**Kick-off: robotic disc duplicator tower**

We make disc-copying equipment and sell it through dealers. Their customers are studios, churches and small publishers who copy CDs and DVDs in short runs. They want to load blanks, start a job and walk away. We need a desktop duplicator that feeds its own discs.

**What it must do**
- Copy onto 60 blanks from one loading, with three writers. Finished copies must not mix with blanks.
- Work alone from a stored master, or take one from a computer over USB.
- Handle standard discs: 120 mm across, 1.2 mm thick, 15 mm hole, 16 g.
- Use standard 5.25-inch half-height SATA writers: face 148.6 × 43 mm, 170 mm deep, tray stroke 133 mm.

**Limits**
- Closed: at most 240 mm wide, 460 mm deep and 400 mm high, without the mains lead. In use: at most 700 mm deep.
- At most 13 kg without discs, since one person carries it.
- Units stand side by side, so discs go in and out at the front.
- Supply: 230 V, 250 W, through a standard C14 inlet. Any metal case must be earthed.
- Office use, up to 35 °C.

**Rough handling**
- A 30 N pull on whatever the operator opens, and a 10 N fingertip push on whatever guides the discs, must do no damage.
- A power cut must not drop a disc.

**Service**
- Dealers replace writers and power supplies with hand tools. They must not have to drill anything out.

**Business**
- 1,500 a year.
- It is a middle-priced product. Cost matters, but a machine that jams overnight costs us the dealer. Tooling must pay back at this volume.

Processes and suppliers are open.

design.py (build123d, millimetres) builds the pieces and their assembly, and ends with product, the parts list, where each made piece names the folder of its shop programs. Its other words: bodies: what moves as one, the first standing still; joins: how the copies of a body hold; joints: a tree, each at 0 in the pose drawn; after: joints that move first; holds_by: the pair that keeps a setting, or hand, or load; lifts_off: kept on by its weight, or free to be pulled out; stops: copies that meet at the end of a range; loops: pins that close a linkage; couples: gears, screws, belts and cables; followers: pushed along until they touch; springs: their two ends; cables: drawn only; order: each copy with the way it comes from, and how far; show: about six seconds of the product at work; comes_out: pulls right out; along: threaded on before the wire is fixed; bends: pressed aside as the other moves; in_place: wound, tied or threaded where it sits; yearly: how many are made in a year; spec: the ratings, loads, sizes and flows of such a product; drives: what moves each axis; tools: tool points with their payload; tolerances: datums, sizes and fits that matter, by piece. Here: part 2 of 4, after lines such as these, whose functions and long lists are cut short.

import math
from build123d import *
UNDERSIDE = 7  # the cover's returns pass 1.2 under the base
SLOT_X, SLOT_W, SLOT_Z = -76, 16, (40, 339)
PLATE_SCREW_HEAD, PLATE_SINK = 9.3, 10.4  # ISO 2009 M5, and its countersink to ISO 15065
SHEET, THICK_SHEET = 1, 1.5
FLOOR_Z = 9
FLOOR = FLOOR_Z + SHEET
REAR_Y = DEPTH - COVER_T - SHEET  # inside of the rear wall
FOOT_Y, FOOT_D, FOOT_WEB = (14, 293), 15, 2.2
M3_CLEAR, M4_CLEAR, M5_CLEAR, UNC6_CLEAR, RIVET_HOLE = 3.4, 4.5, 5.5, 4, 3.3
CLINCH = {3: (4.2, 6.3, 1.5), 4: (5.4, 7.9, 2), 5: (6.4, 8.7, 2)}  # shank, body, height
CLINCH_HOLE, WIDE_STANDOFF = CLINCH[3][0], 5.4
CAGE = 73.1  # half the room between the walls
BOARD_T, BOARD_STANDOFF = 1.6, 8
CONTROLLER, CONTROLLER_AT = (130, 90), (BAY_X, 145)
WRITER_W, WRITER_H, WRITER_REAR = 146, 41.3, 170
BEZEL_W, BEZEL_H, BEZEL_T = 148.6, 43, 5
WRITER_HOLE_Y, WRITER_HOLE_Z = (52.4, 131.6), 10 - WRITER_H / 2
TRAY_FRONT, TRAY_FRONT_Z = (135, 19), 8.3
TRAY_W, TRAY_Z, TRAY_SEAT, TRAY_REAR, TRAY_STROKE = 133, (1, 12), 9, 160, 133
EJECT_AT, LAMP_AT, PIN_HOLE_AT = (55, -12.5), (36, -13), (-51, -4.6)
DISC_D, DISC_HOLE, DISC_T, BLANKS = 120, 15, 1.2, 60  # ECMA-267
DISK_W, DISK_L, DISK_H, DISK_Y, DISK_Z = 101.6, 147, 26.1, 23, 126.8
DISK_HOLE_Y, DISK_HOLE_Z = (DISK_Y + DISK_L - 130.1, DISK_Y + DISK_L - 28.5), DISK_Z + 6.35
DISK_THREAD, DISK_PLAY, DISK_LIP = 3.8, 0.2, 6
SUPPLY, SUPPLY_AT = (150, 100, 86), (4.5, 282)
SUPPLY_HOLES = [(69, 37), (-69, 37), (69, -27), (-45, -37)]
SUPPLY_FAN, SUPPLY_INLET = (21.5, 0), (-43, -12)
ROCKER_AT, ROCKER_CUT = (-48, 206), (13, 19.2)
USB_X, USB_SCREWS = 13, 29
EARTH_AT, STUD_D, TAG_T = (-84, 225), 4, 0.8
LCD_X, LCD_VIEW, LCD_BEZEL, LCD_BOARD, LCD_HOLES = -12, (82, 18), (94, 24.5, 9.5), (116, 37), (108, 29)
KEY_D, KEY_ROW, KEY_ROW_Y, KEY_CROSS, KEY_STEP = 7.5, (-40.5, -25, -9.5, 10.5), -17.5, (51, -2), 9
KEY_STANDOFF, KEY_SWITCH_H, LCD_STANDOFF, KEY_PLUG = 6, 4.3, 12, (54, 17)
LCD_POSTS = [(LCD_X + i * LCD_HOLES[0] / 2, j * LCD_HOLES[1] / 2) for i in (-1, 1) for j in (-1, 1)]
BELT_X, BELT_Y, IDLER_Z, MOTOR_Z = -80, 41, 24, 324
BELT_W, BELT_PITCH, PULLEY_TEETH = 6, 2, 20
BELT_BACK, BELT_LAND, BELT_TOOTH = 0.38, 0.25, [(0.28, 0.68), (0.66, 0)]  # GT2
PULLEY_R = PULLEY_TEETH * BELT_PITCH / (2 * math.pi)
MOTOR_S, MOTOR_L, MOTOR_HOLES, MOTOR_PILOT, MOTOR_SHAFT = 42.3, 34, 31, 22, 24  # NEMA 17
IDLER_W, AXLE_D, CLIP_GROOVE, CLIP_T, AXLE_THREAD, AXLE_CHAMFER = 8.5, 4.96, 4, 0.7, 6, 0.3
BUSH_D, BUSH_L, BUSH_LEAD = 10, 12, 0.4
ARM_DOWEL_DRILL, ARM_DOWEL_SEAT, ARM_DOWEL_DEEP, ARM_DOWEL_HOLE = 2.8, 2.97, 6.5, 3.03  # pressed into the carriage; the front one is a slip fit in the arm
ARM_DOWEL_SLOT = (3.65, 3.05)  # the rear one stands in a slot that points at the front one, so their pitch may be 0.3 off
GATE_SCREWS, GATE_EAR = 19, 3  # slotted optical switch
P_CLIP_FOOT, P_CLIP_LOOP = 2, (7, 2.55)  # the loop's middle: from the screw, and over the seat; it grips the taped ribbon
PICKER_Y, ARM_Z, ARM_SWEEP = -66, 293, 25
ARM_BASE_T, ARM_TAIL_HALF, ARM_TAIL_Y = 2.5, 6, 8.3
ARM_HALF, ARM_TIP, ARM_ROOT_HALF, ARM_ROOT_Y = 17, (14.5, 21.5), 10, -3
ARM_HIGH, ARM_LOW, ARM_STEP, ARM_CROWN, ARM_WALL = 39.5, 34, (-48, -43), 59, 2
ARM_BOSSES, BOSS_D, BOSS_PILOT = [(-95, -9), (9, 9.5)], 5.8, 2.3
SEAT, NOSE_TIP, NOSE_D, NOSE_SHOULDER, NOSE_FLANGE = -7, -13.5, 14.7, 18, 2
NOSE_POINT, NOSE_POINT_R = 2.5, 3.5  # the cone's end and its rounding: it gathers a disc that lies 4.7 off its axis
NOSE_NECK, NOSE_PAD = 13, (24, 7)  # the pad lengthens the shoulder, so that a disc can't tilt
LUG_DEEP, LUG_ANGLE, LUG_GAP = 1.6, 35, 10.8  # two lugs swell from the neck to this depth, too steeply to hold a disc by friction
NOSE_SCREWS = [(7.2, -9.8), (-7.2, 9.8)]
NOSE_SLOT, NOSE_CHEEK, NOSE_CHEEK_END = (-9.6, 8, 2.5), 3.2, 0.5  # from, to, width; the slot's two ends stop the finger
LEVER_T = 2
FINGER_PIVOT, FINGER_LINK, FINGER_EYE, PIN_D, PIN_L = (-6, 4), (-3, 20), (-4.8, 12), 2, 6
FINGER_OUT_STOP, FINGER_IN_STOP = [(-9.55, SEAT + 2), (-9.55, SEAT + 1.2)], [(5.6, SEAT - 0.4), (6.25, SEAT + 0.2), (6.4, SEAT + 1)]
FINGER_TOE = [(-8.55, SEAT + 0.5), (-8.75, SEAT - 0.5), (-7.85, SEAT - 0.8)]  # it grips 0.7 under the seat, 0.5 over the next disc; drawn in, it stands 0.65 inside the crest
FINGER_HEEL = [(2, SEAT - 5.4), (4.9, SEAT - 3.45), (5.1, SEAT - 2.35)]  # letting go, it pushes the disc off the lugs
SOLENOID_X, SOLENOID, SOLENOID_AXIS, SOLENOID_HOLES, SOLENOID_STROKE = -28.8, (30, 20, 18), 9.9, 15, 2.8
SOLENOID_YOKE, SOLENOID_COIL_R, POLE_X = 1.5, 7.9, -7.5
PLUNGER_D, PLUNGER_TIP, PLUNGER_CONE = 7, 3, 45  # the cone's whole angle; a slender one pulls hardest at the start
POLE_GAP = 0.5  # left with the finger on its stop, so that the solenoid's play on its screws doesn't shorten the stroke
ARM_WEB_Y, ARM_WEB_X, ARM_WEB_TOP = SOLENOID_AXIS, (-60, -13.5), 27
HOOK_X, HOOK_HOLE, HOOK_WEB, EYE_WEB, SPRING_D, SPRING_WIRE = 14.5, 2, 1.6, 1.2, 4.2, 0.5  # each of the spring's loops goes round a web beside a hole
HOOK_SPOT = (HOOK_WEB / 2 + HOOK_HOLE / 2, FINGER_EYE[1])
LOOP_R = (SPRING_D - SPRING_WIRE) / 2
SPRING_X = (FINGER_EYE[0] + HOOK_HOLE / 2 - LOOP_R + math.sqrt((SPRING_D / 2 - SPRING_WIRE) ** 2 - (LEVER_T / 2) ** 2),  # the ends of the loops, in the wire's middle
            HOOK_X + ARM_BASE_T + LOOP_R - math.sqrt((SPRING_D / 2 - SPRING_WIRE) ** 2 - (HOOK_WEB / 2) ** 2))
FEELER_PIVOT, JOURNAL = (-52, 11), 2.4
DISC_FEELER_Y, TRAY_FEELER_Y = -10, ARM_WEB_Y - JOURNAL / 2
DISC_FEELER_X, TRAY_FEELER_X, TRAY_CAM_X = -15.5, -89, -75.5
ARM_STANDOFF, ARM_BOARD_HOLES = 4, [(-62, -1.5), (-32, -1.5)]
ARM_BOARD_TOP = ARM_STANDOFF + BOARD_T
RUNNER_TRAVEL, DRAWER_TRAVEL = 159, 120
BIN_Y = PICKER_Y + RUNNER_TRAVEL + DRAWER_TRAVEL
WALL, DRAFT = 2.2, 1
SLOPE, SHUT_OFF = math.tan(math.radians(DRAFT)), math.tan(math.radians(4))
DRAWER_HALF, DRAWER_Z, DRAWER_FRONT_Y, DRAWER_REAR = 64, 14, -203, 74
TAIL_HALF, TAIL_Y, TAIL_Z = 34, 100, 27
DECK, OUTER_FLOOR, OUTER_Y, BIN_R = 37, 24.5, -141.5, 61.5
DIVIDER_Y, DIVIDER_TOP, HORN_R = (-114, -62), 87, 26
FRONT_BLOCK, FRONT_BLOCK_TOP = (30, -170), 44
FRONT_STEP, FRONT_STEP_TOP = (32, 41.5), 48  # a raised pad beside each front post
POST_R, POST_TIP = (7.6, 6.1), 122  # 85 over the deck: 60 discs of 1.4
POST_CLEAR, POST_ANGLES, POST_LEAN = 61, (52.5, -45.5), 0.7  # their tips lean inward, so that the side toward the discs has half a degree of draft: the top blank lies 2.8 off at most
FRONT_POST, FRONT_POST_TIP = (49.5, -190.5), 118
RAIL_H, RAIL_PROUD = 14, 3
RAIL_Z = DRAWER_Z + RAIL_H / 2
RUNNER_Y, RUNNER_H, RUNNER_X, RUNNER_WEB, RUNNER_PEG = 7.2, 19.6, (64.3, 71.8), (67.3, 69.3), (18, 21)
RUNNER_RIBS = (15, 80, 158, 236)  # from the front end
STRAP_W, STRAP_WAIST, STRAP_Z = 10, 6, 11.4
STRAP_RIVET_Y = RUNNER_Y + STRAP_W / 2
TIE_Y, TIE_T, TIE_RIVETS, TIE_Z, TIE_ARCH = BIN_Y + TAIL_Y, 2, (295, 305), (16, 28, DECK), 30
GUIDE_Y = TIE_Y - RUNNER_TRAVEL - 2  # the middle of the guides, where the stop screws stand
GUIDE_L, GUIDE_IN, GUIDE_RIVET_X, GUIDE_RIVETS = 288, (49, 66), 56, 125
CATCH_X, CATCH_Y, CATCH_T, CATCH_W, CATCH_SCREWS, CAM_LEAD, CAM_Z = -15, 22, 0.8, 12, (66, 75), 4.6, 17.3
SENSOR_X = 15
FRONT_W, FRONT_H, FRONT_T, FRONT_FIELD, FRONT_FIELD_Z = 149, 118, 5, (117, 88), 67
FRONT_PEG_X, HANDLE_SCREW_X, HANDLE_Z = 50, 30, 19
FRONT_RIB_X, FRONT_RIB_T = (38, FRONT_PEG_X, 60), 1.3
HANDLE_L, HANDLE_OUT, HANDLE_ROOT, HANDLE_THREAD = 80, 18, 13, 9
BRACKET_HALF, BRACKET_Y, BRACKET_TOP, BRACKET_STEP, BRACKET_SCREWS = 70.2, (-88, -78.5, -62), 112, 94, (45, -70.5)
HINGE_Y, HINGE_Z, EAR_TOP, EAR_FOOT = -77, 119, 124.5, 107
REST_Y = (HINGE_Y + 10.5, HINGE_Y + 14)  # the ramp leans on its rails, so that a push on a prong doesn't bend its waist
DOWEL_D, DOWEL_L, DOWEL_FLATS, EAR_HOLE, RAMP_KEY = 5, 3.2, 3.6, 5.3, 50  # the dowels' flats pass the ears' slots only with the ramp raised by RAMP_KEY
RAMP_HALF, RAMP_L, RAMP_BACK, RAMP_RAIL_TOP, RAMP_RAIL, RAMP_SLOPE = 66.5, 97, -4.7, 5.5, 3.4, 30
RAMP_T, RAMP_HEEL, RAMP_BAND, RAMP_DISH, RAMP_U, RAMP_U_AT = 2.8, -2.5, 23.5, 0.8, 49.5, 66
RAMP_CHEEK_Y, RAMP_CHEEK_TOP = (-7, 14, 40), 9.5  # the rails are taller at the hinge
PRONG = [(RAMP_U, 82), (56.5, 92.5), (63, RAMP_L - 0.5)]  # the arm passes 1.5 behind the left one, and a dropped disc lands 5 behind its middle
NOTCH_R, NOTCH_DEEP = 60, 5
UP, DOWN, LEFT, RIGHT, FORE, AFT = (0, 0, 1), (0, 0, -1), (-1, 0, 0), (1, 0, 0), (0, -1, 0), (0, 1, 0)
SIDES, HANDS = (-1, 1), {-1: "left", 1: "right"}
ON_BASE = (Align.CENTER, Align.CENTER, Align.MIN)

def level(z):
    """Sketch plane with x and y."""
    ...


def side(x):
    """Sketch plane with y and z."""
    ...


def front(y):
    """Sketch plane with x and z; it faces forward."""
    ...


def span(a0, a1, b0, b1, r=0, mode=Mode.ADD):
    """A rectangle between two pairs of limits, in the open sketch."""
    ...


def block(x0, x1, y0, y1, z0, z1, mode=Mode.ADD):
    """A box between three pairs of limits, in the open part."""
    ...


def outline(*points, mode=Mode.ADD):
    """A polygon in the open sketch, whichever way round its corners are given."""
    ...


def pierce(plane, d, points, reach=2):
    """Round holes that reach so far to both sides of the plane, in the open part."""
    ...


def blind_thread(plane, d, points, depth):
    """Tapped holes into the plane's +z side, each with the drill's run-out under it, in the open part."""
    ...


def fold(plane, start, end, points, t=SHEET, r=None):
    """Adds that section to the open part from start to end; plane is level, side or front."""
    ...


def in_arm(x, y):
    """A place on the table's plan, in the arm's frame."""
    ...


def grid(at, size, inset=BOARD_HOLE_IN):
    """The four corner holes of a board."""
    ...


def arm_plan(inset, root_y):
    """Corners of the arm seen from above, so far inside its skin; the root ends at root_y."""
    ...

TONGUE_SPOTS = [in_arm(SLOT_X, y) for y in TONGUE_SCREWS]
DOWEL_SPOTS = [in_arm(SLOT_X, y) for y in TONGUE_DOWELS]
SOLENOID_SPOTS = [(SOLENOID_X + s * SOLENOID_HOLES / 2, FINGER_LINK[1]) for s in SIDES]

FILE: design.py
def arm_base_folded():
    """The arm base before the seats of its dowels are milled."""
    t, play = ARM_BASE_T, 0.15
    with BuildPart() as base:
        with BuildSketch():
            outline(*arm_plan(ARM_WALL + 0.35, ARM_ROOT_Y - 0.5))
            outline(*[in_arm(SLOT_X + s * ARM_TAIL_HALF, y) for s in SIDES for y in (ARM_ROOT_Y - 1, ARM_TAIL_Y)[::s]])
            span(HOOK_X - t, 30, -20, 6.5, mode=Mode.SUBTRACT)
            span(ARM_WEB_X[0] - t, ARM_WEB_X[1] + t, ARM_WEB_Y - t, 20, mode=Mode.SUBTRACT)
            span(NOSE_SLOT[0] - play, NOSE_CHEEK_END + play, -NOSE_CHEEK - play, NOSE_CHEEK + play, mode=Mode.SUBTRACT)  # locates the nose
            span(DISC_FEELER_X - 2.2, DISC_FEELER_X + 6.5, DISC_FEELER_Y - 1.35, DISC_FEELER_Y + 1.35, mode=Mode.SUBTRACT)
            span(TRAY_FEELER_X - 5, TRAY_CAM_X + 0.5, TRAY_FEELER_Y - 1.35, TRAY_FEELER_Y + 1.35, mode=Mode.SUBTRACT)
        extrude(amount=t)
        fold(side, *ARM_WEB_X, [(ARM_WEB_Y - 4, t / 2), (ARM_WEB_Y + t / 2, t / 2), (ARM_WEB_Y + t / 2, ARM_WEB_TOP)], t)
        fold(front, -HOOK_WEB / 2, 4, [(HOOK_X - 4, t / 2), (HOOK_X + t / 2, t / 2), (HOOK_X + t / 2, HOOK_SPOT[1] + 3)], t)
        pierce(side(HOOK_X), HOOK_HOLE, [HOOK_SPOT], t)
        pierce(front(ARM_WEB_Y), M3_CLEAR, SOLENOID_SPOTS + [FEELER_PIVOT], t)
        pierce(level(0), M3_CLEAR, TONGUE_SPOTS + ARM_BOSSES, t)
        pierce(level(0), CLINCH_HOLE, ARM_BOARD_HOLES, t)
        pierce(level(0), 3, NOSE_SCREWS, t)
    return base.part


def make_arm_base():  # its tail reaches through the slot to the second dowel
    with BuildPart() as base:
        add(arm_base_folded())
        with BuildSketch():
            with Locations(DOWEL_SPOTS[0]):
                Circle(ARM_DOWEL_HOLE / 2)
            with Locations(DOWEL_SPOTS[1]):
                SlotOverall(*ARM_DOWEL_SLOT, rotation=90 + ARM_SWEEP)
        extrude(amount=ARM_BASE_T, mode=Mode.SUBTRACT)
    return base.part


def nose_form():
    """The nose under its flange's top. It passes the 15 mm hole of a disc; the finger shifts the top disc 0.6, between the shoulder and two lugs."""
    neck, crest = NOSE_NECK / 2, NOSE_D / 2
    root = LUG_DEEP - (crest - neck) / math.tan(math.radians(LUG_ANGLE))
    with BuildPart() as form:
        with BuildSketch(Plane.XZ) as turned:
            outline((0, SEAT), (neck, SEAT), (neck, SEAT - root), (crest, SEAT - LUG_DEEP), (crest, SEAT - LUG_DEEP - 0.3), (NOSE_POINT, NOSE_TIP), (0, NOSE_TIP))
            fillet(turned.vertices().sort_by_distance((NOSE_POINT, NOSE_TIP))[0], NOSE_POINT_R)
        revolve(axis=Axis.Z)
        with BuildSketch(level(SEAT)):  # between the lugs the disc's edge passes free
            span(0, NOSE_D, -LUG_GAP / 2, LUG_GAP / 2)
            Circle(neck, mode=Mode.SUBTRACT)
        extrude(amount=NOSE_TIP - SEAT, mode=Mode.SUBTRACT)
        with BuildSketch():
            Circle(NOSE_SHOULDER / 2)
        extrude(amount=SEAT, taper=DRAFT)
        with BuildSketch():
            SlotOverall(*NOSE_PAD)
        extrude(amount=SEAT, taper=DRAFT)
        with BuildSketch():
            Circle(NOSE_SHOULDER / 2 + 1)
            SlotOverall(NOSE_PAD[0] + 2, NOSE_PAD[1] + 2)
            SlotCenterPoint((0, 0), NOSE_SCREWS[0], 9)
        extrude(amount=-NOSE_FLANGE)
    return form.part


def nose_hollows():
    """The finger's slot, right through the tip, and the pockets that even out the nose's walls."""
    with BuildPart() as hollows:
        with Locations((0, 0, SEAT - 2)):
            Cone(5.1, 6.8, 2 - SEAT, align=ON_BASE)
        drafted(-NOSE_SHOULDER, NOSE_SHOULDER, -NOSE_CHEEK - 0.2, NOSE_CHEEK + 0.2, SEAT - 3, 0, mode=Mode.SUBTRACT)
        with BuildSketch():
            span(NOSE_SLOT[0], NOSE_SLOT[1], -NOSE_SLOT[2] / 2, NOSE_SLOT[2] / 2)
        mirror(extrude(amount=1 - NOSE_TIP, taper=0.5, mode=Mode.PRIVATE), Plane.XY)
    return hollows.part


def nose_moulding():
    with BuildPart() as nose:
        add(nose_form())
        add(nose_hollows(), mode=Mode.SUBTRACT)
        with BuildSketch():  # cheeks for the finger's pin
            for s in SIDES:
                span(NOSE_SLOT[0], NOSE_CHEEK_END, s * NOSE_SLOT[2] / 2, s * NOSE_CHEEK)
        extrude(amount=FINGER_PIVOT[1] + 3, taper=0.5)
        pierce(level(0), M3_CLEAR, NOSE_SCREWS, NOSE_FLANGE)
    return nose.part


def make_nose():
    with BuildPart() as nose:
        add(nose_moulding())
        pierce(front(0), PIN_D, [FINGER_PIVOT], NOSE_CHEEK + 1)
    return nose.part


def make_finger():
    (x, z), (link_x, link_z), (eye_x, eye_z) = FINGER_PIVOT, FINGER_LINK, FINGER_EYE
    eye_edge = eye_x + HOOK_HOLE / 2 + EYE_WEB
    with BuildPart() as finger:
        with BuildSketch(front(0)):
            outline((x - 3, z), (x - 2.6, SEAT + 4), *FINGER_OUT_STOP, *FINGER_TOE, (x + 0.5, SEAT - 3.8), *FINGER_HEEL, *FINGER_IN_STOP, (x + 3, -1.5),
                    (eye_edge, eye_z - 2), (eye_edge, eye_z + 3), (link_x + 3, link_z - 2), (link_x + 3, link_z + 2), (link_x + 2, link_z + 3.6), (link_x - 2, link_z + 3.6),
                    (link_x - 3, link_z + 2), (link_x - 3, link_z - 3.5), (eye_x - 3.4, eye_z + 1))
            with Locations(FINGER_PIVOT):
                Circle(PIN_D / 2 + 0.05, mode=Mode.SUBTRACT)
            with Locations(FINGER_LINK):
                SlotCenterToCenter(1, PIN_D + 0.1, rotation=90, mode=Mode.SUBTRACT)
            with Locations(FINGER_EYE):
                Circle(HOOK_HOLE / 2, mode=Mode.SUBTRACT)  # the spring hooks in here
        extrude(amount=LEVER_T / 2, both=True)
    return finger.part


def feeler(corners):
    """A flat lever on the feeler axle; its heel rests on the arm board, and its body lies in a light gate."""
    with BuildPart() as lever:
        with BuildSketch(front(0)) as shape:
            outline(*corners)
            fillet(shape.vertices(), 0.7)
            with Locations(FEELER_PIVOT):
                Circle(4.7)
                Circle(2.6, mode=Mode.SUBTRACT)
        extrude(amount=LEVER_T / 2, both=True)
    return lever.part


LEVER_LOW, LEVER_HIGH = ARM_BOARD_TOP + 2.9, FEELER_PIVOT[1] + 2


def make_disc_feeler():
    x, heel = DISC_FEELER_X, FEELER_PIVOT[0] + 15
    return feeler([(FEELER_PIVOT[0], LEVER_LOW), (heel - 2, LEVER_LOW), (heel - 1.5, ARM_BOARD_TOP), (heel + 1.5, ARM_BOARD_TOP), (heel + 2, LEVER_LOW), (x - 1.5, LEVER_LOW),
                   (x - 1.5, SEAT - 2.5), (x + 1.5, SEAT - 2.5), (x + 1.5, LEVER_HIGH), (FEELER_PIVOT[0], LEVER_HIGH)])


def make_tray_feeler():  # a cam on its leg reaches the rim of an open tray, and stays above the drawer's runner
    x, heel = TRAY_FEELER_X, FEELER_PIVOT[0] - 13
    return feeler([(FEELER_PIVOT[0], LEVER_LOW), (heel + 2, LEVER_LOW), (heel + 1.5, ARM_BOARD_TOP), (heel - 1.5, ARM_BOARD_TOP), (heel - 2, LEVER_LOW), (x + 2, LEVER_LOW),
                   (x + 2, -5), (TRAY_CAM_X, -6.5), (TRAY_CAM_X, -8.5), (x + 2, -13.5), (x + 2, -17.5), (x + 4, -17.5), (x + 4, -20), (x - 2, -20), (x - 2, LEVER_HIGH), (FEELER_PIVOT[0], LEVER_HIGH)])


def make_arm_board():  # its corner is cut away for the tray feeler's cam to pass
    fore, aft, root, tip = DISC_FEELER_Y - 4.2, TRAY_FEELER_Y + 4.2, TRAY_FEELER_X + 6, DISC_FEELER_X - 4.5
    with BuildPart() as board:
        with BuildSketch() as shape:
            outline((root, fore), (tip, fore), (tip, ARM_WEB_Y - 2), (ARM_WEB_X[0] - 2, ARM_WEB_Y - 2), (ARM_WEB_X[0] - 2, aft),
                    (TRAY_CAM_X + 0.5, aft), (TRAY_CAM_X + 0.5, TRAY_FEELER_Y - 2.5), (root, TRAY_FEELER_Y - 2.5))
            fillet(shape.vertices(), 1)
        extrude(amount=BOARD_T)
        pierce(level(0), 3.2, ARM_BOARD_HOLES)
    return board.part


def make_finger_spring():
    length = SPRING_X[1] - SPRING_X[0]
    with BuildPart() as spring:
        add(sleeve(SPRING_D, SPRING_D - 2 * SPRING_WIRE, length - 4 * LOOP_R + SPRING_WIRE, 2 * LOOP_R - SPRING_WIRE / 2))
        for end, way in ((0, 1), (length, -1)):
            with BuildSketch(Plane.XZ):
                with Locations((0, end + way * LOOP_R)):
                    Circle(LOOP_R + SPRING_WIRE / 2)
                    Circle(LOOP_R - SPRING_WIRE / 2, mode=Mode.SUBTRACT)
                span(-LOOP_R - 0.2, 0.2 - LOOP_R, end + way * LOOP_R, end + way * 2 * LOOP_R)
            extrude(amount=SPRING_WIRE / 2, both=True)
    return spring.part


# ---------------------------------------------------------------- Drawer, in its own frame
def drafted(x0, x1, y0, y1, z0, z1, inset=0, mode=Mode.ADD, slope=SLOPE):
    """A block that narrows from z0 toward z1, so far inside the given limits, in the open part."""
    x0, x1 = sorted((x0, x1))
    foot = level(z0) * Pos((x0 + x1) / 2, (y0 + y1) / 2) * Face.make_rect(x1 - x0 - 2 * inset, y1 - y0 - 2 * inset)
    lean = 2 * slope * abs(z1 - z0)
    head = level(z1) * Pos((x0 + x1) / 2, (y0 + y1) / 2) * Face.make_rect(x1 - x0 - 2 * inset - lean, y1 - y0 - 2 * inset - lean)
    loft([foot, head], ruled=True, mode=mode)


def drawer_form(inset=0):
    """The drawer's body with its decks, divider and posts; with an inset, the room under it."""
    half, fore = DRAWER_HALF, DRAWER_FRONT_Y - (0.12 if inset else 1)
    with BuildPart() as form:
        drafted(-half, half, *DIVIDER_Y, DRAWER_Z, DIVIDER_TOP - inset, inset)
        fillet(form.edges().filter_by(Axis.X).group_by(Axis.Z)[-1].sort_by(Axis.Y)[0], HORN_R - inset)
        drafted(-half, half, fore, DRAWER_REAR, DRAWER_Z, OUTER_FLOOR - inset, inset)
        drafted(-half, half, DIVIDER_Y[0] + 20, DRAWER_REAR, DRAWER_Z, DECK - inset, inset)
        drafted(-TAIL_HALF, TAIL_HALF, 0, TAIL_Y + SLOPE * (TAIL_Z - DRAWER_Z), DRAWER_Z, DECK - inset, inset)
        for s in SIDES:
            drafted(s * FRONT_BLOCK[0], s * half, fore, FRONT_BLOCK[1], DRAWER_Z, FRONT_BLOCK_TOP - inset, inset)
            drafted(s * FRONT_STEP[0], s * FRONT_STEP[1], fore, FRONT_BLOCK[1], DRAWER_Z, FRONT_STEP_TOP - inset, inset)
        with Locations((0, OUTER_Y, OUTER_FLOOR - inset)):  # the outer bin
            Cone(BIN_R + inset, BIN_R + inset + 70 * SLOPE, 70, align=ON_BASE, mode=Mode.SUBTRACT)
        if not inset:
            rim = [e for e in form.edges() if e.bounding_box().max.Z > FRONT_BLOCK_TOP + 5 and e.center().Y < DIVIDER_Y[1] - 5 and e.geom_type != GeomType.LINE and abs(e.center().X) < half - 2]
            fillet(rim, 2.5)
        front_posts = [Pos(s * FRONT_POST[0], FRONT_POST[1], FRONT_BLOCK_TOP) for s in SIDES]
        lean = math.degrees(math.atan2(POST_LEAN, POST_TIP - DECK))
        bin_posts = [Rot(0, 0, 90 + s * (angle - 90)) * Pos(POST_CLEAR + POST_R[0], 0, DECK) * Rot(0, -lean, 0) for angle in POST_ANGLES for s in SIDES]
        for feet, high in ((front_posts, FRONT_POST_TIP - FRONT_BLOCK_TOP), (bin_posts, POST_TIP - DECK)):
            with Locations(*[foot * Pos(0, 0, -inset - 0.2) for foot in feet]):  # rooted just under the deck
                Cone(POST_R[0] - inset, POST_R[1] - inset, high + 0.2, align=ON_BASE)
            if not inset:
                fillet(form.edges().group_by(Axis.Z)[-1], 1.5)
        if not inset:
            for s in SIDES:  # beside the outer bin, whose floor lies lower than the rails
                drafted(s * (half - WALL), s * half, FRONT_BLOCK[1] - 5, DIVIDER_Y[0] + 5, DRAWER_Z, DRAWER_Z + RAIL_H)
            block(-half, half, DRAWER_FRONT_Y - 5, DRAWER_FRONT_Y, 0, POST_TIP, Mode.SUBTRACT)  # flat, for the front's bosses
    return form.part


def drawer_notch():
    """The way under the drawer's tail, for the stop screws, the catch and the sensor."""
    with BuildPart() as notch:
        drafted(4 - DRAWER_HALF, DRAWER_HALF - 4, DRAWER_REAR - 10, TAIL_Y + 10, DRAWER_Z, TAIL_Z, slope=SHUT_OFF)
    return notch.part


FRONT_SPOTS = [(s * x, HANDLE_Z) for x in (FRONT_PEG_X, HANDLE_SCREW_X) for s in SIDES]
BRACKET_SPOTS = [(s * BRACKET_SCREWS[0], BRACKET_SCREWS[1]) for s in SIDES]


def make_drawer():
    half, open_y = DRAWER_HALF, CATCH_Y - PICKER_Y
    stop_y = RUNNER_PEG[1] + DRAWER_TRAVEL - BIN_Y
    with BuildPart() as drawer:
        add(drawer_form())
        add(drawer_form(WALL), mode=Mode.SUBTRACT)
        add(drawer_notch(), mode=Mode.SUBTRACT)
        for s in SIDES:  # rails; the runner's peg runs between their ribs, up to a cross rib
            block(s * (half - 1), s * (half + RAIL_PROUD), DRAWER_FRONT_Y, DRAWER_REAR - 2, DRAWER_Z, DRAWER_Z + RAIL_H)
            for y0, y1 in ((DRAWER_FRONT_Y, stop_y), (stop_y + WALL, DRAWER_REAR)):
                block(s * half, s * (half + RAIL_PROUD), y0, y1, DRAWER_Z + WALL, DRAWER_Z + RAIL_H - WALL, Mode.SUBTRACT)
        for y, roof in ((CATCH_Y - BIN_Y + CAM_LEAD, OUTER_FLOOR), (open_y - CAM_LEAD, DECK)):  # cams that click over the catch, shut and open
            drafted(CATCH_X - 1.4, CATCH_X + 1.4, y - 6.5, y + 6.5, roof - 1, CAM_Z)
            with BuildSketch(side(CATCH_X)):
                outline((y - 7, CAM_Z + 4.8), (y - 0.4, CAM_Z), (y + 0.4, CAM_Z), (y + 7, CAM_Z + 4.8), (y + 7, CAM_Z - 1), (y - 7, CAM_Z - 1))
            extrude(amount=2, both=True, mode=Mode.SUBTRACT)
        drafted(SENSOR_X - 1.3, SENSOR_X + 1.3, open_y - 2, open_y + 6, DECK - 1, DRAWER_Z + 2)  # flag for the drawer sensor
        pierce(level(DECK), 22, [(0, 0)], WALL + 1)  # room for the nose under the last blank
        pierce(level(DIVIDER_TOP), M3_CLEAR, BRACKET_SPOTS, WALL + 1)
        pierce(front(DRAWER_FRONT_Y), M3_CLEAR, FRONT_SPOTS, WALL + 1)
    return drawer.part


def bracket_form(inset=0):
    """The wall that carries the ramp; with an inset, the room in it."""
    (ledge, fore, aft), inner = BRACKET_Y, RAMP_HALF - RAMP_RAIL
    with BuildPart() as form:
        drafted(-inner, inner, fore, aft, DIVIDER_TOP, BRACKET_TOP - inset, inset)
        drafted(-BRACKET_HALF, BRACKET_HALF, fore, aft, DIVIDER_TOP, EAR_FOOT - inset, inset)  # the heels of the ramp's rails swing over its ends
        for s in SIDES:
            drafted(s * (inner - 0.6), s * BRACKET_HALF, ledge, aft, DIVIDER_TOP, EAR_FOOT - inset, inset)
        with Locations((0, fore + NOTCH_DEEP - NOTCH_R, DIVIDER_TOP)):
            Cone(NOTCH_R + inset, NOTCH_R + inset + 30 * SLOPE, 30, align=ON_BASE, mode=Mode.SUBTRACT)
    return form.part


def bracket_steps():
    """Where the bracket overhangs the divider, its skirt is short."""
    with BuildPart() as steps:
        for s in SIDES:
            drafted(s * (DRAWER_HALF - 5), s * (BRACKET_HALF + 5), BRACKET_Y[0] - 5, BRACKET_Y[2] + 5, DIVIDER_TOP, BRACKET_STEP, slope=SHUT_OFF)
    return steps.part


def bracket_moulding():
    ledge, fore, aft = BRACKET_Y
    slope, lean = math.radians(RAMP_SLOPE), SLOPE * (EAR_FOOT - DIVIDER_TOP)
    under_ramp = lambda y: HINGE_Z + RAMP_BACK / math.cos(slope) + (y - HINGE_Y) * math.tan(slope)
    with BuildPart() as bracket:
        add(bracket_form())
        for s in SIDES:  # rests that set the ramp's slope; the ears brace them
            drafted(s * (RAMP_HALF - RAMP_RAIL - WALL), s * (RAMP_HALF + 1), *REST_Y, EAR_FOOT, EAR_TOP)
        with BuildSketch(side(0)):
            outline((aft - 8, under_ramp(aft - 8)), (aft, under_ramp(aft)), (aft, EAR_TOP + 1), (aft - 8, EAR_TOP + 1))
        extrude(amount=BRACKET_HALF, both=True, mode=Mode.SUBTRACT)
        for s in SIDES:
            drafted(s * (RAMP_HALF + 0.2), s * (BRACKET_HALF - lean), ledge + lean, aft - lean, EAR_FOOT, EAR_TOP)  # ears
        fillet(bracket.edges().filter_by(Axis.X).group_by(Axis.Z)[-1], 3)
        with BuildSketch(side(0)):  # slots that lead the dowels in
            outline(*[(HINGE_Y + s * w / 2, z) for s in SIDES for w, z in [(DOWEL_FLATS, HINGE_Z), (DOWEL_FLATS + 0.7, EAR_TOP)][::s]])
        extrude(amount=BRACKET_HALF, both=True, mode=Mode.SUBTRACT)
        for s in SIDES:  # ledges for the folded ramp
            drafted(s * (RAMP_HALF - RAMP_RAIL), s * (RAMP_HALF + 1), ledge + lean, ledge + lean + WALL, EAR_FOOT, HINGE_Z - RAMP_CHEEK_TOP)
        add(bracket_form(WALL), mode=Mode.SUBTRACT)
        add(bracket_steps(), mode=Mode.SUBTRACT)
        with Locations(*[(x, y, DIVIDER_TOP) for x, y in BRACKET_SPOTS]):
            Cone(BOSS_D / 2, BOSS_D / 2 + 0.25, BRACKET_TOP - DIVIDER_TOP - 1, align=ON_BASE)
            Cone(BOSS_PILOT / 2, BOSS_PILOT / 2 - 0.2, BRACKET_TOP - DIVIDER_TOP - WALL, align=ON_BASE, mode=Mode.SUBTRACT)
    return bracket.part


def make_ramp_bracket():
    with BuildPart() as bracket:
        add(bracket_moulding())
        pierce(side(0), EAR_HOLE, [(HINGE_Y, HINGE_Z)], BRACKET_HALF)
    return bracket.part


def ramp_rail():
    """The right rail with its dowel."""
    heel, flat, low = RAMP_CHEEK_Y
    with BuildPart() as rail:
        with BuildSketch(side(0)) as profile:
            fore, aft = (heel + SLOPE * (RAMP_CHEEK_TOP - RAMP_BACK), RAMP_CHEEK_TOP), (RAMP_L - SLOPE * (RAMP_RAIL_TOP - RAMP_BACK), RAMP_RAIL_TOP)
            outline((heel, RAMP_BACK), fore, (flat, RAMP_CHEEK_TOP), (low, RAMP_RAIL_TOP), aft, (RAMP_L, RAMP_BACK))
            for corner, r in ((fore, 1.5), (aft, 4)):
                fillet(profile.vertices().sort_by_distance(corner)[0], r)
        extrude(amount=RAMP_HALF + 1)
        drafted(RAMP_HALF - RAMP_RAIL, RAMP_HALF, heel - 1, RAMP_L + 1, RAMP_BACK, RAMP_CHEEK_TOP + 1, mode=Mode.INTERSECT)
        with BuildSketch(side(RAMP_HALF - 1)):
            Circle(DOWEL_D / 2)
            Rectangle(2 * DOWEL_D, DOWEL_FLATS, rotation=RAMP_KEY - 90, mode=Mode.INTERSECT)
        extrude(amount=DOWEL_L + 1)
    return rail.part


def make_ramp():  # origin: the middle of its hinge; y runs toward the prongs, and the discs slide on the +z side
    face, inner, rail = RAMP_BACK + RAMP_T, RAMP_HALF - RAMP_RAIL, ramp_rail()
    half_section = [(0.4, face), (RAMP_BAND, face), (inner - 3.5, face + RAMP_DISH), (inner + 1, face + RAMP_DISH + 2.3), (inner + 1, 0.5 * RAMP_CHEEK_TOP)]
    with BuildPart() as ramp:
        with BuildSketch(level(RAMP_BACK)):
            span(-inner - 1, inner + 1, RAMP_HEEL, PRONG[-1][1])
            with Locations((0, RAMP_U_AT)):
                Circle(RAMP_U, mode=Mode.SUBTRACT)
            outline(*[(s * x, y) for s in SIDES for x, y in [(RAMP_U, RAMP_U_AT), *PRONG][::s]], mode=Mode.SUBTRACT)
            with Locations((0, RAMP_HEEL + NOTCH_DEEP - NOTCH_R)):
                Circle(NOTCH_R, mode=Mode.SUBTRACT)
        extrude(amount=2 - RAMP_BACK, taper=DRAFT)
        with BuildSketch(front(RAMP_L)):  # a seam down the middle of a flat band, a facet to each side, and banks that steer the disc's rim
            outline(*[(-x, z) for x, z in half_section[::-1]], (0, face - 0.3), *half_section)
        extrude(amount=2 * RAMP_L, mode=Mode.SUBTRACT)
        add([rail, rail.mirror(Plane.YZ)])
    return ramp.part


def front_room():
    """The hollow in the back of the drawer front."""
    with BuildPart() as room:
        drafted(-FRONT_W / 2, FRONT_W / 2, 0, FRONT_H, -FRONT_T, -WALL, WALL)
    return room.part


def make_drawer_front():  # origin: the middle of its lower edge; its face lies on z = 0
    back, screw_y = -(BIN_Y + DRAWER_FRONT_Y), HANDLE_Z - UNDERSIDE
    with BuildPart() as panel:
        drafted(-FRONT_W / 2, FRONT_W / 2, 0, FRONT_H, -FRONT_T, 0)
        fillet(panel.faces().sort_by(Axis.Z)[-1].edges(), 0.6)
        with BuildSketch():
            with Locations((0, FRONT_FIELD_Z - UNDERSIDE)):
                Rectangle(*FRONT_FIELD)
        extrude(amount=-0.3, taper=30, mode=Mode.SUBTRACT)
        add(front_room(), mode=Mode.SUBTRACT)
        for x in [s * x for x in FRONT_RIB_X for s in SIDES]:  # ribs that bear on the drawer, and run out toward the top
            drafted(x - FRONT_RIB_T / 2, x + FRONT_RIB_T / 2, screw_y - 5, FRONT_H - 8, -1.5, back)
        with BuildSketch(side(0)):
            outline((FRONT_BLOCK_TOP, back), (FRONT_H, -FRONT_T), (FRONT_H, back))
        extrude(amount=FRONT_W / 2, both=True, mode=Mode.SUBTRACT)
        with Locations(*[(x, screw_y, back - WALL) for x, _ in FRONT_SPOTS[:2]]):  # pegs that enter the drawer
            Cone(1.5, 1.7, WALL - back - 1.5, align=ON_BASE)
        with Locations(*[(x, screw_y, back) for x, _ in FRONT_SPOTS[2:]]):
            Cone(BOSS_D / 2, BOSS_D / 2 + 0.15, -back - 1.5, align=ON_BASE)
        pierce(level(0), M3_CLEAR, [(x, screw_y) for x, _ in FRONT_SPOTS[2:]], -back)
    return panel.part


def handle_section():
    """Across the handle: x out from the drawer front, y up."""
    root, lip = HANDLE_ROOT / 2, HANDLE_OUT - 3.5
    with BuildSketch() as section:
        with BuildLine():
            Polyline((2, -root), (0, -root), (0, root), (2, root))
            ThreePointArc((2, root), (8.5, 3), (lip, 3.4))
            Polyline((lip, 3.4), (HANDLE_OUT, 3.4), (HANDLE_OUT, -4), (lip, -4))
            ThreePointArc((lip, -4), (8.5, -3), (2, -root))
        make_face()
        fillet(section.vertices().group_by(Axis.X)[-1], 1.8)
        fillet([v for v in section.vertices() if v.X < 3], 0.5)
    return section.sketch


def make_handle():
    with BuildPart() as handle:
        extrude(handle_section(), amount=HANDLE_L / 2, both=True)
        blind_thread(side(0), 3, [(0, s * HANDLE_SCREW_X) for s in SIDES], HANDLE_THREAD)
    return handle.part


def runner_groove():
    """The groove for the drawer's rail; the runner's frame has x outward from the drawer's middle, and z = 0 at half its height."""
    with BuildPart() as groove:
        block(RUNNER_X[0], RUNNER_WEB[0], RUNNER_Y, REAR_Y, -RAIL_H / 2 - 0.2, RAIL_H / 2 + 0.2)
    return groove.part


def make_runner():
    half = RUNNER_H / 2
    with BuildPart() as runner:
        block(*RUNNER_X, RUNNER_Y, REAR_Y, -half, half)
        chamfer(runner.faces().sort_by(Axis.X)[-1].edges(), 1.5)
        add(runner_groove(), mode=Mode.SUBTRACT)
        block(RUNNER_X[0] + 0.3, RUNNER_WEB[0], *RUNNER_PEG, -4, 4)
        starts = [RUNNER_Y + y for y in RUNNER_RIBS]
        with BuildSketch(side(RUNNER_X[1])):
            for y0, y1 in zip(starts, starts[1:] + [REAR_Y - 1]):
                span(y0 - 1.5, y1 - 3.5, 2.6 - half, half - 2.6, r=1)
        extrude(amount=RUNNER_WEB[1] - RUNNER_X[1], taper=3, mode=Mode.SUBTRACT)
        with BuildSketch(front(RUNNER_Y)):  # only the web runs on to the strap
            span(*RUNNER_X, -half, half)
            span(*RUNNER_WEB, -RAIL_H / 2 - 0.2, RAIL_H / 2 + 0.2, mode=Mode.SUBTRACT)
        extrude(amount=-STRAP_W - 0.3, mode=Mode.SUBTRACT)
        pierce(side(RUNNER_WEB[0]), RIVET_HOLE, [(y, 0) for y in (STRAP_RIVET_Y, *TIE_RIVETS)], 3)
    return runner.part

def make_runner_strap():  # passes under the drawer, and keeps the runners' front ends from spreading
    x, low, top = RUNNER_WEB[1] + SHEET / 2, STRAP_Z + SHEET / 2, RAIL_Z + 5
    with BuildPart() as strap:
        fold(front, RUNNER_Y, RUNNER_Y + STRAP_W, [(-x, top), (-x, low), (x, low), (x, top)])
        with BuildSketch(level(STRAP_Z)):  # room for the tip of the catch
            span(-TIE_ARCH, TIE_ARCH, RUNNER_Y + STRAP_WAIST, RUNNER_Y + 2 * STRAP_W, r=2)
        extrude(amount=SHEET, mode=Mode.SUBTRACT)
        pierce(side(0), RIVET_HOLE, [(STRAP_RIVET_Y, RAIL_Z)], x + SHEET)
    return strap.part


def make_runner_guide():  # origin: on the table under the middle of the bay
    x, low, top = CAGE - SHEET / 2, FLOOR + SHEET / 2, RAIL_Z + RUNNER_H / 2 + 0.2 + SHEET / 2
    with BuildPart() as guide:
        fold(front, -GUIDE_L / 2, GUIDE_L / 2, [(GUIDE_IN[0], low), (x, low), (x, top), (GUIDE_IN[1], top)])
        pierce(level(low), RIVET_HOLE, [(GUIDE_RIVET_X, k * GUIDE_RIVETS) for k in SIDES])
        pierce(level(low), CLINCH[4][0], [(GUIDE_RIVET_X, 0)])
        pierce(side(x), 6, [(k * (GUIDE_Y - BELT_Y), IDLER_Z) for k in SIDES])  # for the key that tightens the belt; either end may be in front
    return guide.part


def make_runner_tie():  # joins the runners; meets the drawer when that is shut, and the stop screws when it is open
    t, (low, leg, top) = TIE_T, TIE_Z
    x, y = RUNNER_WEB[0] - t / 2, TIE_Y + t / 2
    with BuildPart() as tie:
        fold(level, low, leg, [(-x, TIE_RIVETS[0] - 6), (-x, y), (x, y), (x, TIE_RIVETS[0] - 6)], t)
        with BuildSketch(front(TIE_Y + t)):
            outline(*[(s * a, b) for s in SIDES for a, b in [(x - 5, low), (x - 5, leg), (TAIL_HALF + 2, top)][::s]])
        extrude(amount=t)
        with BuildSketch(front(TIE_Y + t)):  # passes over the catch and the drawer switch
            span(-TIE_ARCH, TIE_ARCH, 0, low + 6, r=2)
        extrude(amount=t, mode=Mode.SUBTRACT)
        pierce(side(0), RIVET_HOLE, [(y, RAIL_Z) for y in TIE_RIVETS], x + t)
    return tie.part


def make_catch_spring():
    z = FLOOR + CATCH_T / 2
    with BuildPart() as leaf:
        fold(side, -CATCH_W / 2, CATCH_W / 2, [(CATCH_SCREWS[1] + 5, z), (CATCH_SCREWS[0] - 7, z), (CATCH_Y + 9, z + 3), (CATCH_Y, z + 9.6), (CATCH_Y - 7.5, z + 4.1)], CATCH_T, 4 * CATCH_T)
        pierce(level(z), M3_CLEAR, [(0, y) for y in CATCH_SCREWS])
    return leaf.part


# ---------------------------------------------------------------- Bought units, to their catalogue sizes
def make_writer():  # origin: the middle of its front face
    with BuildPart() as writer:
        block(-WRITER_W / 2, WRITER_W / 2, BEZEL_T, WRITER_REAR, -WRITER_H / 2, WRITER_H / 2)
        block(-TRAY_W / 2 - 0.2, TRAY_W / 2 + 0.2, 0, TRAY_REAR, TRAY_Z[0] - 0.2, TRAY_Z[1] + 0.2, Mode.SUBTRACT)
        with Locations((0, TRAY_STROKE + PICKER_Y, WRITER_H / 2)):
            Cylinder(22, 1.2, mode=Mode.SUBTRACT)  # lid of the disc clamp
        block(-5, 40, WRITER_REAR - 5, WRITER_REAR, -16, -9, Mode.SUBTRACT)  # SATA data and power sockets
        for s in SIDES:
            pierce(side(s * WRITER_W / 2), 3, [(y, WRITER_HOLE_Z) for y in WRITER_HOLE_Y], 6)
    return writer.part


def make_writer_bezel():
    with BuildPart() as bezel:
        block(-BEZEL_W / 2, BEZEL_W / 2, 0, BEZEL_T, -BEZEL_H / 2, BEZEL_H / 2)
        chamfer(bezel.faces().sort_by(Axis.Y)[0].edges(), 0.5)
        with BuildSketch(front(0)):
            with Locations((0, TRAY_FRONT_Z)):
                RectangleRounded(TRAY_FRONT[0] + 1.6, TRAY_FRONT[1] + 1.6, 2)
            with Locations(PIN_HOLE_AT):
                Circle(0.8)
            with Locations(LAMP_AT):
                Circle(1.8)
        extrude(amount=-BEZEL_T, mode=Mode.SUBTRACT)
        with BuildSketch(front(0)):
            with Locations(EJECT_AT):
                RectangleRounded(15.5, 7, 2.5)
        extrude(amount=-2, mode=Mode.SUBTRACT)
        with BuildSketch(front(2)):
            with Locations(EJECT_AT):
                RectangleRounded(13.5, 5, 1.8)
        extrude(amount=2.8, taper=4)
    return bezel.part


def make_writer_lamp():
    with BuildPart() as lamp:
        with BuildSketch(front(BEZEL_T)):
            with Locations(LAMP_AT):
                Circle(1.8)
        extrude(amount=BEZEL_T + 0.3)
    return lamp.part


def make_writer_tray():
    middle = TRAY_STROKE + PICKER_Y
    with BuildPart() as tray:
        with BuildSketch(front(0)):
            with Locations((0, TRAY_FRONT_Z)):
                RectangleRounded(*TRAY_FRONT, 1.4)
        extrude(amount=-2.5)
        chamfer(tray.faces().sort_by(Axis.Y)[0].edges(), 0.4)
        block(-TRAY_W / 2, TRAY_W / 2, 2.5, TRAY_REAR, *TRAY_Z)
        for d, z in ((DISC_D + 2, TRAY_SEAT), (81, TRAY_SEAT - 1.5), (36, 0)):
            with Locations((0, middle, z)):
                Cylinder(d / 2, TRAY_Z[1], align=ON_BASE, mode=Mode.SUBTRACT)
        with Locations((0, middle, TRAY_Z[1] - 1.5)):  # the pocket's lead-in
            Cone(DISC_D / 2 + 1, DISC_D / 2 + 2.5, 1.5, align=ON_BASE, mode=Mode.SUBTRACT)
        block(-18, 18, middle, middle + 70, 0, TRAY_Z[1], Mode.SUBTRACT)  # way of the spindle and the pick-up
    return tray.part


def make_hard_disk():  # origin: on the bay's middle line, in the plane of the front face
    with BuildPart() as disk:
        with BuildSketch(level(DISK_Z)):
            span(-DISK_W / 2, DISK_W / 2, DISK_Y, DISK_Y + DISK_L, r=3)
        extrude(amount=DISK_H)
        chamfer(disk.edges().group_by(Axis.Z)[0], 0.7)
        with Locations((0, DISK_Y + DISK_W / 2, DISK_Z + DISK_H)):
            Cylinder(44, 1, mode=Mode.SUBTRACT)
        block(-5, 40, DISK_Y + DISK_L - 5, DISK_Y + DISK_L, DISK_Z + 2, DISK_Z + 8, Mode.SUBTRACT)  # SATA sockets
        for s in SIDES:
            pierce(side(s * DISK_W / 2), 3.5, [(y, DISK_HOLE_Z) for y in DISK_HOLE_Y], DISK_THREAD)
    return disk.part


def make_supply():  # origin: the middle of its rear face
    with BuildPart() as supply:
        block(-SUPPLY[0] / 2, SUPPLY[0] / 2, -SUPPLY[1], 0, -SUPPLY[2] / 2, SUPPLY[2] / 2)
        fillet(supply.edges().filter_by(Axis.Y), 1.5)
        with BuildSketch(front(0)):  # fan grille
            with Locations(SUPPLY_FAN):
                for r in (37, 31, 25, 19):
                    Circle(r)
                    Circle(r - 4, mode=Mode.SUBTRACT)
                for turn in (-45, 45):
                    Rectangle(80, 3, rotation=turn, mode=Mode.SUBTRACT)
        extrude(amount=12, mode=Mode.SUBTRACT)
        with BuildSketch(front(-SUPPLY[1])):  # air inlet
            with Locations((25, 0)), GridLocations(9, 0, 9, 1):
                SlotOverall(60, 4, rotation=90)
        extrude(amount=-8, mode=Mode.SUBTRACT)
        with Locations(front(0).location * Pos(*SUPPLY_INLET)):
            Box(27, 19.5, 32, mode=Mode.SUBTRACT)
        pierce(front(0), 3.5, SUPPLY_HOLES, 7)
    return supply.part


def make_supply_inlet():  # IEC 60320 C14; origin: on the supply's rear face
    with BuildPart() as inlet:
        with BuildSketch():
            RectangleRounded(31, 23, 3)
            SlotOverall(44, 9)
        extrude(amount=3)
        block(-13.5, 13.5, -9.75, 9.75, -16, 0)
        with BuildSketch(level(3)) as mouth:
            Rectangle(24.5, 16.5)
            chamfer(mouth.vertices().group_by(Axis.Y)[-1], 4.5)
            with Locations((-7, -2), (7, -2), (0, 2)):
                Rectangle(2, 4, mode=Mode.SUBTRACT)
        extrude(amount=-17, mode=Mode.SUBTRACT)
    return inlet.part


def make_rocker_housing():
    with BuildPart() as housing:
        with BuildSketch():
            RectangleRounded(15, 21, 1)
        extrude(amount=2)
        block(0.15 - ROCKER_CUT[0] / 2, ROCKER_CUT[0] / 2 - 0.15, 0.15 - ROCKER_CUT[1] / 2, ROCKER_CUT[1] / 2 - 0.15, -12.5, 0)
        with BuildSketch(side(0)):  # snap wedges
            for s in SIDES:
                outline((s * (ROCKER_CUT[1] / 2 - 0.2), -SHEET), (s * (ROCKER_CUT[1] / 2 + 0.5), -SHEET - 0.1), (s * (ROCKER_CUT[1] / 2 - 0.2), -8))
        extrude(amount=2.8, both=True)
        block(-5, 5, -7.5, 7.5, -4, 2, Mode.SUBTRACT)
        for y in (0, 7):
            block(-2.4, 2.4, y - 0.4, y + 0.4, -20, -12.5)
    return housing.part


def make_rocker():
    with BuildPart() as rocker:
        with BuildSketch(side(0)):
            outline((-7.3, -4), (7.3, -4), (7.3, 2.3), (0, 2.8), (-7.3, 5))
        extrude(amount=4.9, both=True)
    return rocker.part


def make_usb_socket():  # USB type B on a lead, for a panel; its face lies on z = 0
    with BuildPart() as socket:
        with BuildSketch():
            SlotOverall(USB_SCREWS + 9, 10)
        extrude(amount=-7)
        block(-9, 9, -7, 7, -28, 0)
        with BuildSketch():
            Rectangle(8.5, 7.8)
            Rectangle(5.6, 3.2, mode=Mode.SUBTRACT)
        extrude(amount=-9, mode=Mode.SUBTRACT)
        pierce(level(0), 3, [(s * USB_SCREWS / 2, 0) for s in SIDES], 6)
    return socket.part


def make_controller():
    with BuildPart() as board:
        with BuildSketch():
            RectangleRounded(*CONTROLLER, 2)
        extrude(amount=BOARD_T)
        pierce(level(0), 3.2, grid((0, 0), CONTROLLER))
    return board.part


SATA_X = (-36, -16, 4, 24)  # sockets on the controller's rear edge
CONTROLLER_PLUGS = {"power": (48, 34, 16, 7), "usb": (-54, 22, 5, 13), "robot": (20, -38, 13, 6), "display": (-30, -38, 26, 8), "keys": (45, -38, 18, 6)}


def make_controller_parts():
    with BuildPart() as parts:
        for x, y, w, l, h in [(-8, 0, 27, 27, 2.5), (28, 6, 22, 10, 1.2), (28, -10, 22, 10, 1.2), (-38, -8, 12, 18, 1.2), *((x, 38, 15, 6, 8) for x in SATA_X), *((*p, 8) for p in CONTROLLER_PLUGS.values())]:
            block(x - w / 2, x + w / 2, y - l / 2, y + l / 2, BOARD_T, BOARD_T + h)
    return parts.part


def make_display_board():  # 20 x 2 character module; the board's face lies on z = 0
    with BuildPart() as board:
        block(-LCD_BOARD[0] / 2, LCD_BOARD[0] / 2, -LCD_BOARD[1] / 2, LCD_BOARD[1] / 2, -BOARD_T, 0)
        block(-LCD_BOARD[0] / 2 + 9, -LCD_BOARD[0] / 2 + 14, -10, 10, -BOARD_T - 2.5, -BOARD_T)  # pin header
        pierce(level(0), 3.5, [(x - LCD_X, y) for x, y in LCD_POSTS])
    return board.part


def make_display_bezel():
    with BuildPart() as bezel:
        Box(*LCD_BEZEL, align=ON_BASE)
        Box(LCD_VIEW[0] + 2, LCD_VIEW[1] + 2, LCD_BEZEL[2], align=ON_BASE, mode=Mode.SUBTRACT)
    return bezel.part


def make_display_screen():
    with BuildPart() as screen:
        Box(LCD_VIEW[0] + 2, LCD_VIEW[1] + 2, LCD_BEZEL[2] - 0.3, align=ON_BASE)
        with Locations((0, 0, LCD_BEZEL[2] - 0.3)), GridLocations(3.7, 6, 20, 2):
            Box(3.2, 5.5, 0.2, align=ON_BASE)
    return screen.part


def make_key_switch():
    with BuildPart() as switch:
        Box(6, 6, 3.5, align=ON_BASE)
        Cylinder(1.75, KEY_SWITCH_H, align=ON_BASE)
    return switch.part


def make_key_cap():
    with BuildPart() as cap:
        with Locations((0, 0, KEY_SWITCH_H)):
            Cylinder(KEY_D / 2, KEY_STANDOFF - KEY_SWITCH_H, align=ON_BASE)
        fillet(cap.edges().group_by(Axis.Z)[-1], 0.9)
    return cap.part


def make_optical_switch():  # the flag passes along y through the slot
    with BuildPart() as switch:
        with BuildSketch():
            SlotOverall(GATE_SCREWS + 6.4, 6.4)
        extrude(amount=GATE_EAR)
        block(-6.2, 6.2, -3.2, 3.2, 0, 11)
        block(-2.5, 2.5, -4, 4, GATE_EAR, 11, Mode.SUBTRACT)
        pierce(level(0), 3.2, [(s * GATE_SCREWS / 2, 0) for s in SIDES], GATE_EAR)
    return switch.part


def make_light_gate():
    with BuildPart() as gate:
        Box(2.6, 5.5, 4.8, align=ON_BASE)
        block(-2, 2, -1.5, 1.5, 1, 5, Mode.SUBTRACT)
    return gate.part


def motor_block(z0, z1):
    with BuildPart() as part:
        block(-MOTOR_S / 2, MOTOR_S / 2, -MOTOR_S / 2, MOTOR_S / 2, z0, z1)
        chamfer(part.edges().filter_by(Axis.Z), 4.5)
    return part.part


MOTOR_TAPS = [(i * MOTOR_HOLES / 2, j * MOTOR_HOLES / 2) for i in SIDES for j in SIDES]


def make_motor_caps():  # the flange's face lies on z = 0
    with BuildPart() as caps:
        add(motor_block(-8, 0))
        add(motor_block(-MOTOR_L, 9 - MOTOR_L))
        Cylinder(MOTOR_PILOT / 2, 2, align=ON_BASE)
        pierce(level(0), 5.1, [(0, 0)], 7)
        pierce(level(0), 3, MOTOR_TAPS, 4.5)
    return caps.part


def make_motor_stator():
    return motor_block(9 - MOTOR_L, -8)


def make_motor_shaft():
    with BuildPart() as shaft:
        with Locations((0, 0, -6.8)):
            Cylinder(2.5, MOTOR_SHAFT + 6.8, align=ON_BASE)
        chamfer(shaft.edges().group_by(Axis.Z)[-1], 0.3)
        block(2, 3, -3, 3, MOTOR_SHAFT - 19, MOTOR_SHAFT, Mode.SUBTRACT)
    return shaft.part


def toothed_wheel(bore, hub):
    """GT2 wheel between two flanges, the middle of its teeth on z = 0, with a hub that reaches so far below it."""
    with BuildPart() as wheel:
        with BuildSketch():
            Circle(PULLEY_R - BELT_LAND)
            with PolarLocations(PULLEY_R - BELT_LAND, PULLEY_TEETH):
                SlotOverall(1.5, 1.3, mode=Mode.SUBTRACT)
        extrude(amount=3.5, both=True)
        with Locations((0, 0, 3.5)):
            Cylinder(8, IDLER_W / 2 - 3.6, align=ON_BASE)
        with Locations((0, 0, -hub)):
            Cylinder(8, hub - 3.5, align=ON_BASE)
        pierce(level(0), bore, [(0, 0)], hub + 1)
    return wheel.part


PULLEY_HUB, PULLEY_SCREW_Z = 11.5, -8


def make_pulley():
    with BuildPart() as pulley:
        add(toothed_wheel(5, PULLEY_HUB))
        pierce(side(5), 3, [(0, PULLEY_SCREW_Z)], 4)
    return pulley.part


def make_pulley_screw():  # bears on the flat of the motor's shaft
    with BuildPart() as screw:
        with BuildSketch(side(2)):
            with Locations((0, PULLEY_SCREW_Z)):
                Circle(1.5)
        extrude(amount=5)
        with BuildSketch(side(7)):
            with Locations((0, PULLEY_SCREW_Z)):
                RegularPolygon(0.75, 6, major_radius=False)
        extrude(amount=-2.5, mode=Mode.SUBTRACT)
    return screw.part


def sleeve(outer, inner, length, start=0):
    with BuildPart() as part:
        with BuildSketch(level(start)):
            Circle(outer / 2)
            Circle(inner / 2, mode=Mode.SUBTRACT)
        extrude(amount=length)
    return part.part


def make_idler():
    return toothed_wheel(7.1, IDLER_W / 2 - 0.1)


def make_idler_ring():  # the inner rings of its two bearings
    return sleeve(7, 5, IDLER_W, -IDLER_W / 2)


def make_belt():  # origin: on the idler's axis; x runs up to the motor
    run, arc = MOTOR_Z - IDLER_Z, math.pi * PULLEY_R

    def spot(s, h):
        lap, s = divmod(s, run + arc)
        turn = max(s - run, 0) / PULLEY_R
        x, y = min(s, run) + (PULLEY_R + h) * math.sin(turn), (PULLEY_R + h) * math.cos(turn)
        return (run - x, -y) if lap % 2 else (x, y)

    tooth = [(-u, -BELT_LAND - h) for u, h in BELT_TOOTH[::-1]] + [(u, -BELT_LAND - h) for u, h in BELT_TOOTH]
    teeth = Wire.make_polygon([spot(k * BELT_PITCH + u, h) for k in range(1, round(2 * (run + arc) / BELT_PITCH) + 1) for u, h in tooth])
    with BuildSketch() as back:
        with Locations((run / 2, 0)):
            SlotCenterToCenter(run, 2 * (PULLEY_R + BELT_BACK))
    with BuildPart() as belt:
        extrude(level(-BELT_W / 2) * Face(back.wire(), [teeth]), amount=BELT_W, dir=UP, clean=False)
    return belt.part


def make_bush():
    with BuildPart() as bush:
        add(sleeve(BUSH_D, 8, BUSH_L))
        chamfer(bush.edges().filter_by(GeomType.CIRCLE), 0.25)
    return bush.part


def make_solenoid_frame():  # origin: the middle of the plunger's axis; the tapped base faces +y
    length, high, wide = SOLENOID
    with BuildPart() as frame:
        block(-length / 2, length / 2, SOLENOID_AXIS - wide, SOLENOID_AXIS, -high / 2, high / 2)
        block(SOLENOID_YOKE - length / 2, length / 2 - SOLENOID_YOKE, -wide, SOLENOID_AXIS - SOLENOID_YOKE, -high, high, Mode.SUBTRACT)
        pierce(side(length / 2), PLUNGER_D + 0.2, [(0, 0)])
        pierce(front(SOLENOID_AXIS), 3, [(s * SOLENOID_HOLES / 2, 0) for s in SIDES])
    return frame.part


def plunger_cone(x, r):
    """The plunger's point, or its seat, from the axis at x out to that radius."""
    return [(x, 0), (x, PLUNGER_TIP / 2), (x + (r - PLUNGER_TIP / 2) / math.tan(math.radians(PLUNGER_CONE / 2)), r)]


def make_solenoid_coil():  # with its fixed pole
    end, bore = SOLENOID[0] / 2 - SOLENOID_YOKE, PLUNGER_D / 2 + 0.1
    with BuildPart() as coil:
        with BuildSketch():
            outline(*plunger_cone(POLE_X, bore), (end, bore), (end, SOLENOID_COIL_R), (-end, SOLENOID_COIL_R), (-end, 0))
        revolve(axis=Axis.X)
    return coil.part


def make_solenoid_plunger():  # switched off
    eye, tip, r = FINGER_LINK[0] - SOLENOID_X, POLE_X + POLE_GAP + SOLENOID_STROKE, PLUNGER_D / 2
    with BuildPart() as plunger:
        with BuildSketch():
            outline(*plunger_cone(tip, r), (eye + 2.7, r), (eye + 2.7, 0))
        revolve(axis=Axis.X)
        block(eye - 4, eye + 3, -LEVER_T / 2 - 0.2, LEVER_T / 2 + 0.2, -r, r, Mode.SUBTRACT)
        pierce(front(0), PIN_D, [(eye, 0)], r)
    return plunger.part


def make_foot():
    with BuildPart() as foot:
        with Locations((0, 0, -FLOOR_Z)):
            Cone(FOOT_D / 2 - 0.7, FOOT_D / 2, FLOOR_Z, align=ON_BASE)
        fillet(foot.edges().group_by(Axis.Z)[0], 1.5)
        pierce(level(0), 3.3, [(0, 0)], FLOOR_Z)
        pierce(level(-FLOOR_Z), 6.8, [(0, 0)], FLOOR_Z - FOOT_WEB)
    return foot.part


def make_earth_tag():  # crimped ring terminal
    with BuildPart() as tag:
        with BuildSketch():
            Circle(4)
            span(-2, 2, 0, 8)
            Circle(2.15, mode=Mode.SUBTRACT)
        extrude(amount=TAG_T)
        with Locations((0, 13, 2.2)):
            Cylinder(2.1, 12, rotation=(90, 0, 0))
    return tag.part


def make_disc(count=1):
    return sleeve(DISC_D, DISC_HOLE, count * DISC_T)


def make_pan_screw(d, length, pointed=False):
    head, high = {2.9: (5.5, 2.4), 3: (5.6, 2.4), 3.5: (6.8, 2.5), 4: (8, 3.1)}[d]
    lead = (0.8 * d, 0.3) if pointed else (0.12 * d, 0.38 * d)
    with BuildPart() as screw:
        with BuildSketch(Plane.XZ) as section:
            outline((0, -length), (lead[1], -length), (d / 2, lead[0] - length), (d / 2, 0), (head / 2, 0), (head / 2, high), (0, high))
            fillet(section.vertices().sort_by_distance((head / 2, high))[0], high / 2)
        revolve(axis=Axis.Z)
        with BuildSketch(level(high)):
            for turn in (0, 90):
                Rectangle(d, d / 4, rotation=turn)
        extrude(amount=-0.6 * high, mode=Mode.SUBTRACT)
    return screw.part


def make_button_screw(length):  # ISO 7380 M3
    with BuildPart() as screw:
        Cone(2.85, 1.6, 1.65, align=ON_BASE)
        with Locations((0, 0, -length)):
            Cylinder(1.5, length, align=ON_BASE)
        with BuildSketch(level(1.65)):
            RegularPolygon(1, 6, major_radius=False)
        extrude(amount=-1.1, mode=Mode.SUBTRACT)
    return screw.part


def make_cap_screw():  # ISO 4762 M3 x 20
    with BuildPart() as screw:
        Cylinder(2.75, 3, align=ON_BASE)
        with Locations((0, 0, -20)):
            Cylinder(1.5, 20, align=ON_BASE)
        with BuildSketch(level(3)):
            RegularPolygon(1.25, 6, major_radius=False)
        extrude(amount=-1.6, mode=Mode.SUBTRACT)
    return screw.part


def make_plate_screw():  # ISO 2009 M5 x 10
    r = PLATE_SCREW_HEAD / 2
    with BuildPart() as screw:
        with BuildSketch(Plane.XZ):
            outline((0, -10), (2, -10), (2.5, -9.5), (2.5, 2.5 - PLATE_SINK / 2), (r, r - PLATE_SINK / 2), (r, 0), (0, 0))
        revolve(axis=Axis.Z)
        Box(2 * r, 1.2, 2.6, rotation=(0, 0, 35), mode=Mode.SUBTRACT)
    return screw.part


def make_clinch_nut(d):
    shank, body, high = CLINCH[d]
    with BuildPart() as nut:
        add(sleeve(body, d, high))
        add(sleeve(shank, d, 0.9, -0.9))
    return nut.part


def make_stud():  # self-clinching, M4 x 10
    with BuildPart() as stud:
        Cylinder(STUD_D / 2, 10, align=ON_BASE)
        chamfer(stud.edges().group_by(Axis.Z)[-1], 0.45)
    return stud.part


def make_flange_nut():  # M4; without the teeth under its flange
    with BuildPart() as nut:
        with BuildSketch():
            RegularPolygon(3.5, 6, major_radius=False)
        extrude(amount=4.6)
        Cylinder(5, 0.8, align=ON_BASE)
        pierce(level(0), STUD_D, [(0, 0)], 5)
    return nut.part


def make_p_clip():  # origin: on the screw's axis, in the seat; the cable runs along y
    with BuildPart() as clip:
        with BuildSketch(front(0)):
            span(-4.5, P_CLIP_LOOP[0], 0, P_CLIP_FOOT)
            with Locations(P_CLIP_LOOP):
                Circle(P_CLIP_LOOP[1])
                Circle(P_CLIP_LOOP[1] - P_CLIP_FOOT / 2, mode=Mode.SUBTRACT)
        extrude(amount=4.5, both=True)
        pierce(level(0), M3_CLEAR, [(0, 0)])
    return clip.part
